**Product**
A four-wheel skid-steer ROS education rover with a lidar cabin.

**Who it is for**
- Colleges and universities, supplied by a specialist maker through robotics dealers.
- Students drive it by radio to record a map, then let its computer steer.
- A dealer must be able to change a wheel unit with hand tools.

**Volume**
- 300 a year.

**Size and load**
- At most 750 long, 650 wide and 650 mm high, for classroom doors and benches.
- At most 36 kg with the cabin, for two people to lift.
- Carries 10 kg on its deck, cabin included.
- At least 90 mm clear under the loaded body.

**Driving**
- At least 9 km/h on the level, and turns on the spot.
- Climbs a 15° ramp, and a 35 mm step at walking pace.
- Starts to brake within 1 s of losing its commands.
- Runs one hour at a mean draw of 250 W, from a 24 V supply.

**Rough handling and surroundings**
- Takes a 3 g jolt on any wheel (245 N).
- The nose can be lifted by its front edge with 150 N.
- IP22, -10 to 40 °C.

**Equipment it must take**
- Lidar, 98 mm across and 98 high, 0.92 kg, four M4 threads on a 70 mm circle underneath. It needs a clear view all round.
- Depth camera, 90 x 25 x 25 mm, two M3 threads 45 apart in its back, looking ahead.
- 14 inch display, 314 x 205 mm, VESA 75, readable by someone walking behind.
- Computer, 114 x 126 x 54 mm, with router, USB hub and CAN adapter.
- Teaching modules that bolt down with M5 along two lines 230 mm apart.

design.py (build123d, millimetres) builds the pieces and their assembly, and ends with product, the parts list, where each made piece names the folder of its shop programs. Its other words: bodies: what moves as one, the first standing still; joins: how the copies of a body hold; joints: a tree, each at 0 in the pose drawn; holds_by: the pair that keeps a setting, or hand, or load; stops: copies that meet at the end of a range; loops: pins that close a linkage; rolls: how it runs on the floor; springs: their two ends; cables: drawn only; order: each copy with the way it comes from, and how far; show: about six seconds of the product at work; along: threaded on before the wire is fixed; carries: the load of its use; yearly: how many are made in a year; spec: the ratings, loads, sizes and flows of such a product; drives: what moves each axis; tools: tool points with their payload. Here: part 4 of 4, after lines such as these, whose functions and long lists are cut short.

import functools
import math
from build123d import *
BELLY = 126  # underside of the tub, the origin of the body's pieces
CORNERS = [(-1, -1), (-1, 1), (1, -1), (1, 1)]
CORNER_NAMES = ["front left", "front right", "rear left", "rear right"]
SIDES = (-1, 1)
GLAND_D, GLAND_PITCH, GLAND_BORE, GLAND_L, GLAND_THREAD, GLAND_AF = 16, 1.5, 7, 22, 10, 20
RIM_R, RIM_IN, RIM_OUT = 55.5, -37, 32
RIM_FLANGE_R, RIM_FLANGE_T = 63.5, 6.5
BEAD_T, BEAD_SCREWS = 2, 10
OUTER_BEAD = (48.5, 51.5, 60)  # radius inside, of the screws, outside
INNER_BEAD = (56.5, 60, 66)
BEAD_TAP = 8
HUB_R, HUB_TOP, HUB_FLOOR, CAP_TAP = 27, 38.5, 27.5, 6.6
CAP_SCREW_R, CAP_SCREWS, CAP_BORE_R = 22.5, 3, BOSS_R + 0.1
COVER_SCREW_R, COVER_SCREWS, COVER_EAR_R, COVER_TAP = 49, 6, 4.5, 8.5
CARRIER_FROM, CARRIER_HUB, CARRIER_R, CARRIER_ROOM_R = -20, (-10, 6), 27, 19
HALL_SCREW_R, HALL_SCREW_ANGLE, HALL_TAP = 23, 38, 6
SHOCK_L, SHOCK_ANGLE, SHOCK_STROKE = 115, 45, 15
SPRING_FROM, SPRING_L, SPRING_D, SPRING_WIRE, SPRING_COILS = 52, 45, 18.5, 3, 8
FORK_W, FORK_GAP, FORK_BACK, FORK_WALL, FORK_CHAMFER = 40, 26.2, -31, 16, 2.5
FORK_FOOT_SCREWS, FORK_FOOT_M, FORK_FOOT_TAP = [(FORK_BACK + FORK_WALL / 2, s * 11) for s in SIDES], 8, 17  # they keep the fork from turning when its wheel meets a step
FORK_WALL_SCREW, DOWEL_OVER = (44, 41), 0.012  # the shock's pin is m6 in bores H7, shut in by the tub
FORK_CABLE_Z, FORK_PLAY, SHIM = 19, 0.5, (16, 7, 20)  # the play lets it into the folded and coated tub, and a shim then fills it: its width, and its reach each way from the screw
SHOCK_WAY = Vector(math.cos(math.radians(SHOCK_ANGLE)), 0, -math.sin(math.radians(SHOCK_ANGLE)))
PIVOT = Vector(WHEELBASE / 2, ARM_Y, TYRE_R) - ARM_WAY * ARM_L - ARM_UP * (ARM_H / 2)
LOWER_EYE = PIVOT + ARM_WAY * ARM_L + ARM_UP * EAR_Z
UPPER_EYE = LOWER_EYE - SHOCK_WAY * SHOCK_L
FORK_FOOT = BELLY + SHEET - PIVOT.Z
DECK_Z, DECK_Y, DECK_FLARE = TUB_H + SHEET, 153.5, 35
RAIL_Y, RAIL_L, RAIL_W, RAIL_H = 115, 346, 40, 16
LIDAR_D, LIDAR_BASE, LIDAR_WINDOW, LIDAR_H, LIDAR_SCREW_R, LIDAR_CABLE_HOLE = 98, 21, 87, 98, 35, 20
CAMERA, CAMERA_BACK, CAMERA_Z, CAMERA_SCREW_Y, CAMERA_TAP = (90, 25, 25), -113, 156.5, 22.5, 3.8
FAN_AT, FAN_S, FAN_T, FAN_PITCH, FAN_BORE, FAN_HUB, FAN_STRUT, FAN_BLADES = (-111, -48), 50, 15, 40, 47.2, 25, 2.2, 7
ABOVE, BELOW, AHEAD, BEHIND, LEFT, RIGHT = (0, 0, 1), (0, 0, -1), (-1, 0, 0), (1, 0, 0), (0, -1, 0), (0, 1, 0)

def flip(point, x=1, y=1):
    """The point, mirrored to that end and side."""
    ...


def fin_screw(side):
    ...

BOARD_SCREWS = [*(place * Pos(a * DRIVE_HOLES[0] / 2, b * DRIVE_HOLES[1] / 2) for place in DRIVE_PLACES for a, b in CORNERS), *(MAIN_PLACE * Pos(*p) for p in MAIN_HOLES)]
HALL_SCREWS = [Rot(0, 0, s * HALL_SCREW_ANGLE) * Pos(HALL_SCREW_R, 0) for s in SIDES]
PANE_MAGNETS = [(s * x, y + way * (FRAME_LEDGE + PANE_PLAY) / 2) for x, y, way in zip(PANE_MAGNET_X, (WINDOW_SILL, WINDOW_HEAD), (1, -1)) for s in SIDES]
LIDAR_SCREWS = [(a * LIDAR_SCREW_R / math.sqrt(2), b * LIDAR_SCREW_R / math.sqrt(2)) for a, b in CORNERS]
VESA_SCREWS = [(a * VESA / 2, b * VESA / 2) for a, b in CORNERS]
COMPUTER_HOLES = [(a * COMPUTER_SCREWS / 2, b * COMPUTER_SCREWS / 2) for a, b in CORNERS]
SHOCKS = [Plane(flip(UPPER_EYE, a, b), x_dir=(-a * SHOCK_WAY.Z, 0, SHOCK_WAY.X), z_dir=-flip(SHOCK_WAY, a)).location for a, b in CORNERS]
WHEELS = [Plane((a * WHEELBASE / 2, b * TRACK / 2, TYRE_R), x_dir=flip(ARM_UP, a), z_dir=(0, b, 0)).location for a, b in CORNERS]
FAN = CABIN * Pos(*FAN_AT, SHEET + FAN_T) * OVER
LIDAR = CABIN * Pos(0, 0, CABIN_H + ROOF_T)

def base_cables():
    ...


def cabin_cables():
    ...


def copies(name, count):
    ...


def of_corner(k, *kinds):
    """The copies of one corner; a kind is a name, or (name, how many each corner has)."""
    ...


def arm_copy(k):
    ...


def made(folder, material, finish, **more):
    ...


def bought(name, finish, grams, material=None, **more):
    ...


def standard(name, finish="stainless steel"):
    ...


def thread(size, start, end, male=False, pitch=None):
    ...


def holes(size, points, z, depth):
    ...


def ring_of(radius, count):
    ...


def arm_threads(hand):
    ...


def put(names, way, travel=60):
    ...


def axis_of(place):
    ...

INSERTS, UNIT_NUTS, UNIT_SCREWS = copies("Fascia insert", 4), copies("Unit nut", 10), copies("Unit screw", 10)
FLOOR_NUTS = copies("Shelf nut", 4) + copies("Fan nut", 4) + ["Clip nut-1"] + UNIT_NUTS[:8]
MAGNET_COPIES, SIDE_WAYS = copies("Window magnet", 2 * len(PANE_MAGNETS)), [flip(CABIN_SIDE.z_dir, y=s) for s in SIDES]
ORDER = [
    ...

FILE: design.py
    put("Battery pad-1", ABOVE, 110), put("Battery-1", ABOVE, 110), put("@strap", ABOVE, 110), put(copies("Strap screw", 4), ABOVE, 20),
    put("@bumper", BELOW, 60), put(copies("Bumper screw", 4), BELOW, 20),
    put("@deck", ABOVE, 120), put(copies("Rail", 2), ABOVE, 20),
    put(copies("Slot nut", 4)[:2], AHEAD, 100), put(copies("Slot nut", 4)[2:], BEHIND, 130), put(copies("Rail cap", 4)[:2], AHEAD, 35), put(copies("Rail cap", 4)[2:], BEHIND, 35), put(copies("Rail screw", 8), ABOVE, 30),
    *(step for k, (fin, s) in enumerate(zip(("Left fin-1", "Right fin-1"), SIDES)) for step in (put(fin, (0, s, 0), 50), put(f"Fin tail screw-{k + 1}", axis_of(fin_screw(s)), 20))), put(copies("Fin foot screw", 2), BELOW, 20),
    put("@hatch", ABOVE, 120), put(copies("Hatch screw", 4), ABOVE, 20), put("Slope label-1", ABOVE, 20), put("Cabin plug-1", ABOVE, 50),
    put("@cabin", ABOVE, 30), *({"put": [f"Cabin screw-{k + 1}"], "path": [[0, 0, 110], [0, 50 * side, 0]]} for k, (_, side) in enumerate(CORNERS)),
    *(put(f"@pane {k + 1}", way, 20) for k, way in enumerate(SIDE_WAYS))]

SHEET_ALU, BAR_ALU, CLAMP_ALU, STEEL = "aluminium 5052-H32", "aluminium 6061-T6", "aluminium 7075-T6", "mild steel S235"
WHITE, BLACK, MOULDED, ANODISED, RED = "#f6f6f6 paint", "black paint", "black plastic", "#1c1c1e anodised aluminium", "#d01820 anodised aluminium"
# At 24 V and 8 A the motor turns 326 rpm and gives 150 W, with 42 W lost in its copper; at the top speed of 358 rpm 2.9 N m are left
MOTOR = "frameless outer-rotor hub motor 96 x 32, 27 slots, 30 poles, 24 V 150 W, 4.4 N m at 8 A, 10 N m at 18 A, 0.65 ohm, 417 rpm unloaded, Hall sensors, thermistor in the winding"
# The body's 44 N on a corner press the spring in by 4 of its 15 mm, and the belly stands 115 above the floor, 112 with the full payload; the buffer meets at 123 N, 33 mm further on
SHOCK = "oil-filled shock absorber with spring, 115 mm, stroke 15, 27 N/mm, free length of the spring 45.5"
LIDAR_UNIT = "16-channel 3D lidar with brushless spindle motor and encoder, 12 V 9 W"
FAN_UNIT = "axial fan 50 x 50 x 15, 12 V, 21 m3/h"
SOCKET_THREAD = [thread(16, (0, 0, 0), (0, 0, 11.5), True, 1)]
PANEL_NUT = dict(finish="nickel", grams=1.4, material="brass", threads=[thread(16, (0, 0, 0), (0, 0, 2), pitch=1)])
ARM_REACH, EYE_REACH = (LOWER_EYE - PIVOT).length, (UPPER_EYE - PIVOT).length
EYE_ANGLES = [math.degrees(math.acos((ARM_REACH ** 2 + EYE_REACH ** 2 - length ** 2) / (2 * ARM_REACH * EYE_REACH))) for length in (SHOCK_L, SHOCK_L - SHOCK_STROKE)]
ARM_TRAVEL = round(EYE_ANGLES[0] - EYE_ANGLES[1], 2)  # from the shock's full length to its buffer
CORNER_DATA = [(k, name, *CORNERS[k]) for k, name in enumerate(CORNER_NAMES)]

product = {
    "name": "Four-wheel skid-steer ROS education rover with lidar cabin",
    "yearly": 300,
    "pieces": {
        "Tub": made("tub", STEEL, "#2e2e30 paint"),
        "Pivot fork": made("pivot_fork", BAR_ALU, ANODISED, threads=[
            *holes(FORK_FOOT_M, FORK_FOOT_SCREWS, FORK_FOOT, FORK_FOOT_TAP), thread(GLAND_D, (FORK_BACK, 0, FORK_CABLE_Z), (FORK_BACK + FORK_WALL, 0, FORK_CABLE_Z), pitch=GLAND_PITCH), *(
            thread(5, (FORK_WALL_SCREW[0], s * FORK_W / 2, FORK_WALL_SCREW[1]), (FORK_WALL_SCREW[0], s * FORK_GAP / 2, FORK_WALL_SCREW[1])) for s in SIDES)]),
        "Left arm": made("left_arm", BAR_ALU, ANODISED, threads=arm_threads(1)),
        "Right arm": made("right_arm", BAR_ALU, ANODISED, threads=arm_threads(-1)),
        "Axle clamp": made("axle_clamp", CLAMP_ALU, ANODISED),
        "Axle": made("axle", "steel C45", "blackened steel"),
        "Stator carrier": made("stator_carrier", BAR_ALU, "aluminium", threads=holes(3, [tuple(p.position)[:2] for p in HALL_SCREWS], CARRIER_FROM, HALL_TAP)),
        "Rim": made("rim", BAR_ALU, RED, threads=[*holes(3, ring_of(OUTER_BEAD[1], BEAD_SCREWS), RIM_OUT, -BEAD_TAP), *holes(3, ring_of(INNER_BEAD[1], BEAD_SCREWS), RIM_IN, RIM_FLANGE_T),
                                                  *holes(4, ring_of(COVER_SCREW_R, COVER_SCREWS), RIM_IN, COVER_TAP)]),
        "Inner cover": made("inner_cover", BAR_ALU, ANODISED),
        "Outer cover": made("outer_cover", BAR_ALU, ANODISED, threads=holes(4, ring_of(CAP_SCREW_R, CAP_SCREWS), HUB_TOP, -CAP_TAP)),
        "Wheel cap": made("wheel_cap", BAR_ALU, RED),
        "Outer bead ring": made("outer_bead_ring", SHEET_ALU, ANODISED),
        "Inner bead ring": made("inner_bead_ring", SHEET_ALU, ANODISED),
        "Tyre": made("tyre", "rubber NR", "black rubber"),
        "Hall board": made("hall_board", "FR4", "green"),
        "Drive board": made("drive_board", "FR4", "green"),
        "Main board": made("main_board", "FR4", "green"),
        "Lamp board": made("lamp_board", "FR4", "white"),
        "Battery strap": made("battery_strap", SHEET_ALU, "aluminium"),
        "Battery pad": made("battery_pad", "foam", "black foam"),
        "Bumper frame": made("bumper_frame", STEEL, BLACK),
        "Bumper bar": made("bumper_bar", STEEL, BLACK),
        "Front fascia": made("front_fascia", "ABS", MOULDED),
        "Rear fascia": made("rear_fascia", "ABS", MOULDED),
        "Lamp lens": made("lamp_lens", "acrylic", "white plastic"),
        "Left fin": made("left_fin", "ABS", MOULDED),
        "Right fin": made("right_fin", "ABS", MOULDED),
        "Deck": made("deck", SHEET_ALU, WHITE),
        "Hatch": made("hatch", SHEET_ALU, WHITE),
        "Hatch gasket": made("hatch_gasket", "foam", "black foam"),
        "Connector well": made("connector_well", "ABS", MOULDED),
        "Rail": made("rail", "aluminium 6063-T6", "#e6e6e8 anodised aluminium"),
        "Rail cap": made("rail_cap", "ABS", MOULDED),
        "Cabin floor": made("cabin_floor", SHEET_ALU, WHITE),
        "Cabin side": made("cabin_side", SHEET_ALU, WHITE),
        "Side window": made("side_window", "acrylic", "#434345 plastic"),
        "Window frame": made("window_frame", "steel DC01", BLACK),
        "Front window": made("front_window", "acrylic", "#111113 plastic"),
        "Camera seal": made("camera_seal", "foam", "black foam"),
        "Roof": made("roof", SHEET_ALU, "#303032 paint"),
        "Sensor bracket": made("sensor_bracket", SHEET_ALU, ANODISED),
        "Display plate": made("display_plate", "acetal (POM)", "black plastic"),
        "Display seal": made("display_seal", "foam", "black foam"),
        "Shelf": made("shelf", SHEET_ALU, ANODISED),
        "Motor stator": bought(MOTOR, "steel", 550, "electrical steel"),
        "Motor windings": bought(MOTOR, "copper", 225, "copper"),
        "Motor rotor": bought(MOTOR, "nickel", 410, "steel and NdFeB magnets"),
        "Shock body": bought(SHOCK, "chrome", 45, "aluminium"),
        "Shock rod": bought(SHOCK, "chrome", 28, "steel"),
        "Shock spring": bought(SHOCK, "#c0202a paint", 22, "spring steel"),
        **{f"{side} bearing {part}": {"bought": f"BEARING {size}, 2RS C3"} for side, size in (("Inner", 6003), ("Outer", 6001)) for part in ("race", "ring")},
        "Bore circlip": bought("bore circlip DIN 472 35 x 1.5, groove 37 x 1.6", "blackened spring steel", 3.3, "spring steel"),
        "Axle circlip": bought("shaft circlip DIN 471 17 x 1, groove 16.2 x 1.1", "blackened spring steel", 0.8, "spring steel"),
        "Inner O-ring": {"bought": "ORING 81x2"}, "Outer O-ring": {"bought": "ORING 93x2"}, "Lidar O-ring": {"bought": "ORING 81x2"},
        "Wave washer": bought("wave spring washer 12.2 x 16.8 x 0.3, for 12 mm shaft, 40 N", "bright steel", 0.25, "spring steel", flexible=True),
        "Fork shim": bought("slotted stainless shim 16 x 27 for M5, 0.5 thick, from a set in steps of 0.1", "stainless steel", 1.5, "stainless steel 304"),
        "Stator pin": {"bought": "ISO2338 3x8"}, "Window magnet": {"bought": "MAGNET 8x1"},
        "Key": bought("parallel key DIN 6885 A 6 x 6 x 14", "bright steel", 3.6, "steel C45"),
        "Arm bush": bought("flanged composite bush 10 x 12 x 12, flange 18", "tin-plated steel", 4.2, "mild steel strip with sintered bronze and PTFE lining"),
        "Pivot pin": bought("hardened dowel pin 10 h6 x 40, ground", "bright steel", 24, "hardened steel"),
        "Shock pin": bought("hardened dowel pin ISO 8734 6 m6 x 40", "bright steel", 9, "hardened steel"),
        "Shock screw": bought("shoulder screw 6 x 20, M5, ISO 7379, 12.9, thread lock", "blackened steel", 8.2, "alloy steel 12.9", threads=[thread(5, (0, 0, -2.4), (0, 0, -9.5), True)]),
        "Fork gland": bought("split nylon gland M16 x 1.5 for leads with plugs, insert for 5 to 7 mm", "black plastic", 8, "pa6", threads=[thread(GLAND_D, (0, 0, 0), (0, 0, -GLAND_THREAD), True, GLAND_PITCH)]),
        "Cabin grommet": bought("rubber grommet for a 12 mm hole, 12 x 8, 2 mm panel", "black rubber", 0.95, "rubber EPDM", flexible=True),
        "Cable clip": bought("nylon P-clip 6 mm, 10 wide, M4, black", "black plastic", 0.65, "pa6", flexible=True),
        "Drain hose": bought("silicone hose 6.4 x 9.6, cut to length", "clear", 2.6, "silicone"),
        "Cable sleeve": bought("rubber grommet with bend relief for a 6 mm cable in an 8 mm bore", "black rubber", 1.6, "rubber CR"),
        "Slot nut": bought("T-slot nut for profile, slot 8, M5, with sprung ball, steel", "zinc steel", 14, "mild steel", threads=[thread(5, (0, 0, 1.2), (0, 0, -6.4))]),
        "Battery": bought("lithium-ion battery pack 24 V 15 Ah of high-current cells, with protection board, thermistor, 60 A fuse and XT90 lead, 60 A", "blue plastic", 2400),
        "Brake resistor": bought("aluminium-cased brake resistor 2.2 ohm 100 W, 165 x 40 x 20, with leads and a built-in thermal cut-out in series, 150 C, 20 A", "aluminium", 210),
        "Power button": bought("panel push button 16 mm, latching, flush, 24 V ring lamp, 3 A", "stainless steel", 16, threads=[thread(16, (0, 0, 0), (0, 0, -20), True, 1)]),
        "Button nut": {"bought": "panel nut M16 x 1", **PANEL_NUT},
        "Charging socket": bought("GX aviation connector, 16 mm panel socket, 2 pins, 125 V, 7 A", "nickel", 12, threads=SOCKET_THREAD),
        "Charging socket nut": {"bought": "panel nut M16 x 1", **PANEL_NUT},
        "Cabin socket": bought("GX aviation connector, 16 mm panel socket, 4 pins, 125 V, 5 A", "nickel", 12, threads=SOCKET_THREAD),
        "Cabin socket nut": {"bought": "panel nut M16 x 1", **PANEL_NUT},
        "Cabin plug": bought("GX aviation plug GX16-4, 4 contacts, 200 V, 5 A", "black plastic", 24, threads=[thread(16, (0, 0, 5.5), (0, 0, 11.5), pitch=1)]),
        "Voltmeter": bought("snap-in panel voltmeter 5 to 30 V", "black plastic", 12, "ABS"),
        "Radio receiver": bought("2.4 GHz radio receiver, S.BUS, 5 V", "black plastic", 15),
        "Slope label": bought("printed polyester label 70 x 30, self-adhesive: ON A SLOPE, PUT THE CHOCKS UNDER THE WHEELS BEFORE YOU LEAVE THE ROVER OR SWITCH IT OFF", "#f2c200 plastic", 0.6, "polyester"),
        "Converter": bought("DC converter 24 V to 12 V 15 A, aluminium case", "aluminium", 300),
        "CAN adapter": bought("USB to CAN adapter 5 V", "black plastic", 35),
        "USB hub": bought("powered seven-port USB hub 12 V", "black plastic", 130),
        "Lidar box": bought("lidar interface box 12 V", "black plastic", 80),
        "Router": bought("wireless router 5 V 5 W", "dark grey plastic", 110),
        "Computer": bought("x86 mini computer 16 GB, 512 GB, 12 V 45 W", "dark grey paint", 750, threads=holes(3, COMPUTER_HOLES, 0, 8)),
        "Depth camera": bought("stereo depth camera 90 x 25 x 25, USB 5 V", "#4a4a4c paint", 72, threads=holes(3, [(s * CAMERA_SCREW_Y, 0) for s in SIDES], 0, CAMERA_TAP)),
        "Display": bought("14 inch IPS display 1920 x 1080, HDMI, 5 V 6 W", "black plastic", 700, threads=holes(4, VESA_SCREWS, 0, 7)),
        "Fan frame": bought(FAN_UNIT, "black plastic", 18.6, "pbt, glass-filled"), "Fan rotor": bought(FAN_UNIT, "dark grey plastic", 12.8, "pbt, glass-filled, on a steel ring magnet"),
        "Edging": bought("rubber grommet strip for 2 mm sheet, 250 long", "black rubber", 3.5, "rubber EPDM"),
        "Lidar base": bought(LIDAR_UNIT, "polished aluminium", 350, threads=holes(4, LIDAR_SCREWS, 0, 9)),
        "Lidar rotor": bought(LIDAR_UNIT, "dark grey plastic", 380),
        "Lidar window": bought(LIDAR_UNIT, "#18181a plastic", 80),
        "Lidar top": bought(LIDAR_UNIT, "polished aluminium", 110),
        **{name: {"bought": "STANDOFF M3x8"} for name in ("Standoff", "Lamp standoff")},
        **{name: {"bought": "CLINCH M3"} for name in ("Hatch nut", "Unit nut", "Roof nut")},
        **{name: {"bought": "CLINCH M4"} for name in ("Strap nut", "Floor nut", "Rail nut", "Resistor nut", "Fin nut", "Shelf nut", "Fan nut", "Clip nut")},
        "Bumper nut": {"bought": "CLINCH M5"},
        "Fascia insert": {"bought": "INSERT M5x8"}, "Well insert": {"bought": "INSERT M4x6"},
        **{name: standard("ISO7380 M3x6, nylon patch") for name in ("Hall screw", "Board screw", "Lamp screw", "Unit screw")},
        **{name: standard("ISO7380 M3x8, nylon patch") for name in ("Inner bead screw", "Hatch screw", "Computer screw")},
        **{name: standard("ISO7380 M4x8, nylon patch") for name in ("Strap screw", "Fin tail screw", "Fin foot screw", "Well screw", "Shelf screw", "Clip screw")},
        **{name: standard("ISO7380 M5x10, nylon patch") for name in ("Bumper screw", "Fascia screw")},
        **{name: standard(f"{size}, nylon patch") for name, size in (
            ("Camera screw", "ISO7380 M3x5"), ("Outer bead screw", "ISO7380 M3x12"), ("Lidar screw", "ISO7380 M4x12"), ("Display screw", "ISO7380 M4x14"), ("Fan screw", "ISO7380 M4x20"),
            ("Cabin screw", "ISO4762 M5x12"), ("Rail screw", "ISO4762 M4x12"))},
        **{name: standard(f"{size}, thread lock") for name, size in (
            ("Cover screw", "ISO7380 M4x10"), ("Resistor screw", "ISO7380 M4x8"), ("Fork side screw", "ISO7380 M5x8"), ("Cap screw", "ISO4762 M4x8"), ("Clamp screw", "ISO4762 M5x20"))},
        "Fork floor screw": standard("ISO7380 M8x16, class 10.9, thread lock", "zinc flake"),
        "Roof screw": standard("ISO10642 M3x8, nylon patch", "black zinc flake"),
    },
    "bodies": {
        "frame": ["Tub-1"],
        **{f"{name} arm": [arm_copy(k), *of_corner(k, ("Arm bush", 2), "Shock screw", "Axle clamp", ("Clamp screw", 4), "Axle", "Cable sleeve", "Key", "Stator carrier", "Stator pin", "Motor stator", "Motor windings", "Hall board",
                                                    ("Hall screw", 2), "Inner bearing race", "Outer bearing race", "Axle circlip", "Wave washer")] for k, name, _, _ in CORNER_DATA},
        **{f"{name} wheel": of_corner(k, "Rim", "Motor rotor", "Inner cover", "Outer cover", "Inner bearing ring", "Outer bearing ring", "Inner O-ring", "Outer O-ring", "Bore circlip", "Tyre", "Outer bead ring", "Inner bead ring",
                                      "Wheel cap", ("Cover screw", COVER_SCREWS), ("Outer bead screw", BEAD_SCREWS), ("Inner bead screw", BEAD_SCREWS), ("Cap screw", CAP_SCREWS)) for k, name, _, _ in CORNER_DATA},
        **{f"{name} shock": of_corner(k, "Shock body", "Shock spring") for k, name, _, _ in CORNER_DATA},
        **{f"{name} shock rod": of_corner(k, "Shock rod") for k, name, _, _ in CORNER_DATA},
        "lidar rotor": ["Lidar rotor-1"], "fan rotor": ["Fan rotor-1"]},
    "joins": [
        *([copy, "Tub-1", "press"] for copy in copies("Standoff", len(BOARD_SCREWS)) + copies("Lamp standoff", 2) + copies("Strap nut", 4) + copies("Floor nut", 2) + copies("Bumper nut", 4) + copies("Rail nut", 8)
          + copies("Resistor nut", 2)),
        *([copy, "Deck-1", "press"] for copy in copies("Hatch nut", 4) + copies("Fin nut", 2)),
        *([copy, "Cabin floor-1", "press"] for copy in FLOOR_NUTS),
        *([copy, "Shelf-1", "press"] for copy in UNIT_NUTS[8:]),
        *([copy, f"Cabin side-{k % 2 + 1}", "press"] for k, copy in enumerate(copies("Roof nut", 4))),
        *([copy, "Front fascia-1" if k < 2 else "Rear fascia-1", "press"] for k, copy in enumerate(INSERTS)),  # the inserts are melted in with a hot tip
        *([copy, "Connector well-1", "press"] for copy in [*copies("Well insert", 2), "Drain hose-1"]),
        *([copy, f"Rail-{k % 2 + 1}", "press"] for k, copy in enumerate(copies("Rail cap", 4))),
        *([*of_corner(k, a, b), how] for k in range(4) for a, b, how in (
            ("Pivot pin", "Pivot fork", "press"), ("Shock pin", "Pivot fork", "press"), ("Stator carrier", "Axle", "press"), ("Cable sleeve", "Axle", "press"), ("Motor stator", "Stator carrier", "glue"), ("Motor rotor", "Rim", "glue"),
            ("Stator pin", "Stator carrier", "press"), ("Inner bearing ring", "Inner cover", "press"), ("Outer bearing ring", "Outer cover", "press"),
            ("Bore circlip", "Inner cover", "snap"), ("Axle circlip", "Axle", "snap"))),
        *([bush, arm_copy(k), "press"] for k in range(4) for bush in of_corner(k, ("Arm bush", 2))),
        ["Bumper bar-1", "Bumper frame-1", "weld"],  # short MIG fillets round the struts' tabs
        *([side, "Cabin floor-1", "weld"] for side in copies("Cabin side", 2)),  # TIG corner seams, dressed
        *([f"Window frame-{k}", f"Cabin side-{k}", "glue"] for k in (1, 2)),  # the frames, the front pane, the lens, the foam and the receiver sit on adhesive tape, whose thickness is left out
        *([magnet, f"{piece}-{k // len(PANE_MAGNETS) + 1}", how] for k, magnet in enumerate(MAGNET_COPIES) for piece, how in (("Side window", "glue"), ("Window frame", "magnet"))),
        ["Battery pad-1", "Tub-1", "glue"], ["Battery pad-2", "Battery strap-1", "glue"], ["Hatch gasket-1", "Hatch-1", "glue"], ["Camera seal-1", "Front window-1", "glue"],
        ["Front window-1", "Roof-1", "glue"], ["Lamp lens-1", "Front fascia-1", "glue"], ["Slope label-1", "Deck-1", "glue"], ["Radio receiver-1", "Tub-1", "glue"], ["Voltmeter-1", "Rear fascia-1", "snap"]],
    "joints": [
        *(joint for k, name, end, side in CORNER_DATA for joint in (
            {"name": f"{name} suspension", "type": "hinge", "on": "frame", "moves": f"{name} arm", "at": list(flip(PIVOT, end, side)), "axis": [0, -end, 0], "range": [0, ARM_TRAVEL],
             "holds_by": "load"},  # the ground pushes the arm up, and the shock's spring holds it through the loop below
            {"name": f"{name} wheel", "type": "hinge", "on": f"{name} arm", "moves": f"{name} wheel", "at": list(WHEELS[k].position), "axis": [0, -1, 0]},
            {"name": f"{name} shock swing", "type": "hinge", "on": "frame", "moves": f"{name} shock", "at": list(flip(UPPER_EYE, end, side)), "axis": [0, -end, 0]},
            {"name": f"{name} shock stroke", "type": "slide", "on": f"{name} shock", "moves": f"{name} shock rod", "at": list(flip(LOWER_EYE, end, side)), "axis": list(-flip(SHOCK_WAY, end)), "range": [0, SHOCK_STROKE]})),
        {"name": "lidar scan", "type": "hinge", "on": "frame", "moves": "lidar rotor", "at": list((LIDAR * Pos(0, 0, LIDAR_BASE + 15)).position), "axis": [0, 0, 1]},
        {"name": "fan", "type": "hinge", "on": "frame", "moves": "fan rotor", "at": list((FAN * Pos(0, 0, FAN_T / 2)).position), "axis": [0, 0, 1]}],
    "loops": [{"between": [f"{name} shock rod", f"{name} arm"], "at": list(flip(LOWER_EYE, end, side)), "axis": [0, 1, 0]} for _, name, end, side in CORNER_DATA],
    "stops": [{"joint": f"{name} suspension", "at": angle, "between": of_corner(k, "Shock rod", "Shock body")} for k, name, _, _ in CORNER_DATA for angle in (0, ARM_TRAVEL)],
    "springs": [{"copy": f"Shock spring-{k + 1}", "from": [f"{name} shock", list((SHOCKS[k] * Pos(0, 0, -SPRING_FROM)).position)],
                 "to": [f"{name} shock rod", list((SHOCKS[k] * Pos(0, 0, -SPRING_FROM - SPRING_L)).position)]} for k, name, _, _ in CORNER_DATA],
    "rolls": {"along": list(AHEAD), "wheels": [[f"{name} wheel", f"Tyre-{k + 1}"] for k, name, _, _ in CORNER_DATA]},
    "drives": [*({"joint": f"{name} wheel", "by": of_corner(k, "Motor stator", "Motor rotor"), "rated": 4.4, "peak": 10, "speed": 2150} for k, name, _, _ in CORNER_DATA),
               {"joint": "lidar scan", "by": ["Lidar base-1", "Lidar rotor-1"], "rated": 0.02, "peak": 0.05, "speed": 7200}],  # the lidar's own spindle; its torques are estimates
    "carries": [{"on": copies("Rail", 2), "newtons": 100}],
    "tools": [{"on": "Rail-1", "at": [0, -RAIL_Y, BELLY + DECK_Z + RAIL_H], "payload_kg": 10}],
    # Supply rails: the battery gives 24 V, 60 A through its own fuse, two leads of 6 mm2 and an XT90 plug. The main board shares it out, each branch behind a fuse of its own:
    # - four drive boards (15 A fuses, 1.5 mm2, XT30), two to each 30 A relay. A drive gives its motor 8 A rated and 18 A peak (MR30 plug), and holds its own draw to 12 A by its shunts;
    #   a PH plug brings it the Hall board's signals (5 V) and the winding's thermistor, by which it cuts the current back from 110 C;
    # - the cabin socket (5 A fuse, relay; 24 V and CAN), and the power button (2 A fuse). Together that is 38 A rated and 54 A at the peak;
    # - the brake resistor (15 A fuse): a comparator switches it in at 31 V, and it takes 430 W of braking when the pack is full or has shut off; left on by a fault, it opens its own thermal cut-out;
    # - the charging socket, which reaches the battery through a 5 A fuse and a diode.
    # The button feeds the logic (5 V 1 A and 3.3 V; the radio receiver takes 5 V and gives S.BUS), the voltmeter, the lamp board, the coils of all relays, a 0.2 A path that charges
    # the drives' capacitors, and, by the fourth wire of the CAN leads, the drives' gate supplies.
    # Stopping: on the transmitter's stop switch, or when radio and CAN fall silent for 0.5 s, the drives brake and hold with the relays closed, and the cabin stays on.
    # Released, the button cuts the drives and their gate supplies; with no gate supply, three transistors on each drive board short the motor's phases, which brakes the wheel without software.
    # Cabin: the converter gives 12 V 15 A to the computer, the hub, the lidar box and the fan; the hub gives 5 V to the camera, the CAN adapter and the router;
    # the computer feeds the display (HDMI and 5 V), and reaches the router and the lidar box by Ethernet and the hub by USB.
    "cables": base_cables() + cabin_cables(),
    "order": ORDER,
    "show": [{"move": {"roll": 500, "lidar scan": 720}, "seconds": 2},
             {"move": {"front left suspension": ARM_TRAVEL, "front right suspension": ARM_TRAVEL, "roll": 650, "lidar scan": 1080}, "seconds": 0.8},
             {"move": {"front left suspension": 0, "front right suspension": 0, "rear left suspension": ARM_TRAVEL, "rear right suspension": ARM_TRAVEL, "roll": 800, "lidar scan": 1440}, "seconds": 0.8},
             {"move": {"rear left suspension": 0, "rear right suspension": 0, "lidar scan": 1800}, "seconds": 0.6},
             {"light": True, "move": {"roll": 0, "lidar scan": 2520}, "seconds": 2}],
    "spec": {"size": [612, 580, 548], "grams": 29500, "volts": 24, "watts": 250, "run_hours": 1, "ip": 22, "celsius": [-10, 40],
             "loads": [{"on": "Tyre-1", "newtons": 245, "way": list(ABOVE)}, {"on": "Bumper bar-1", "newtons": 150, "way": list(ABOVE)}]},  # 3 g on a wheel; the nose lifted by its bumper
}
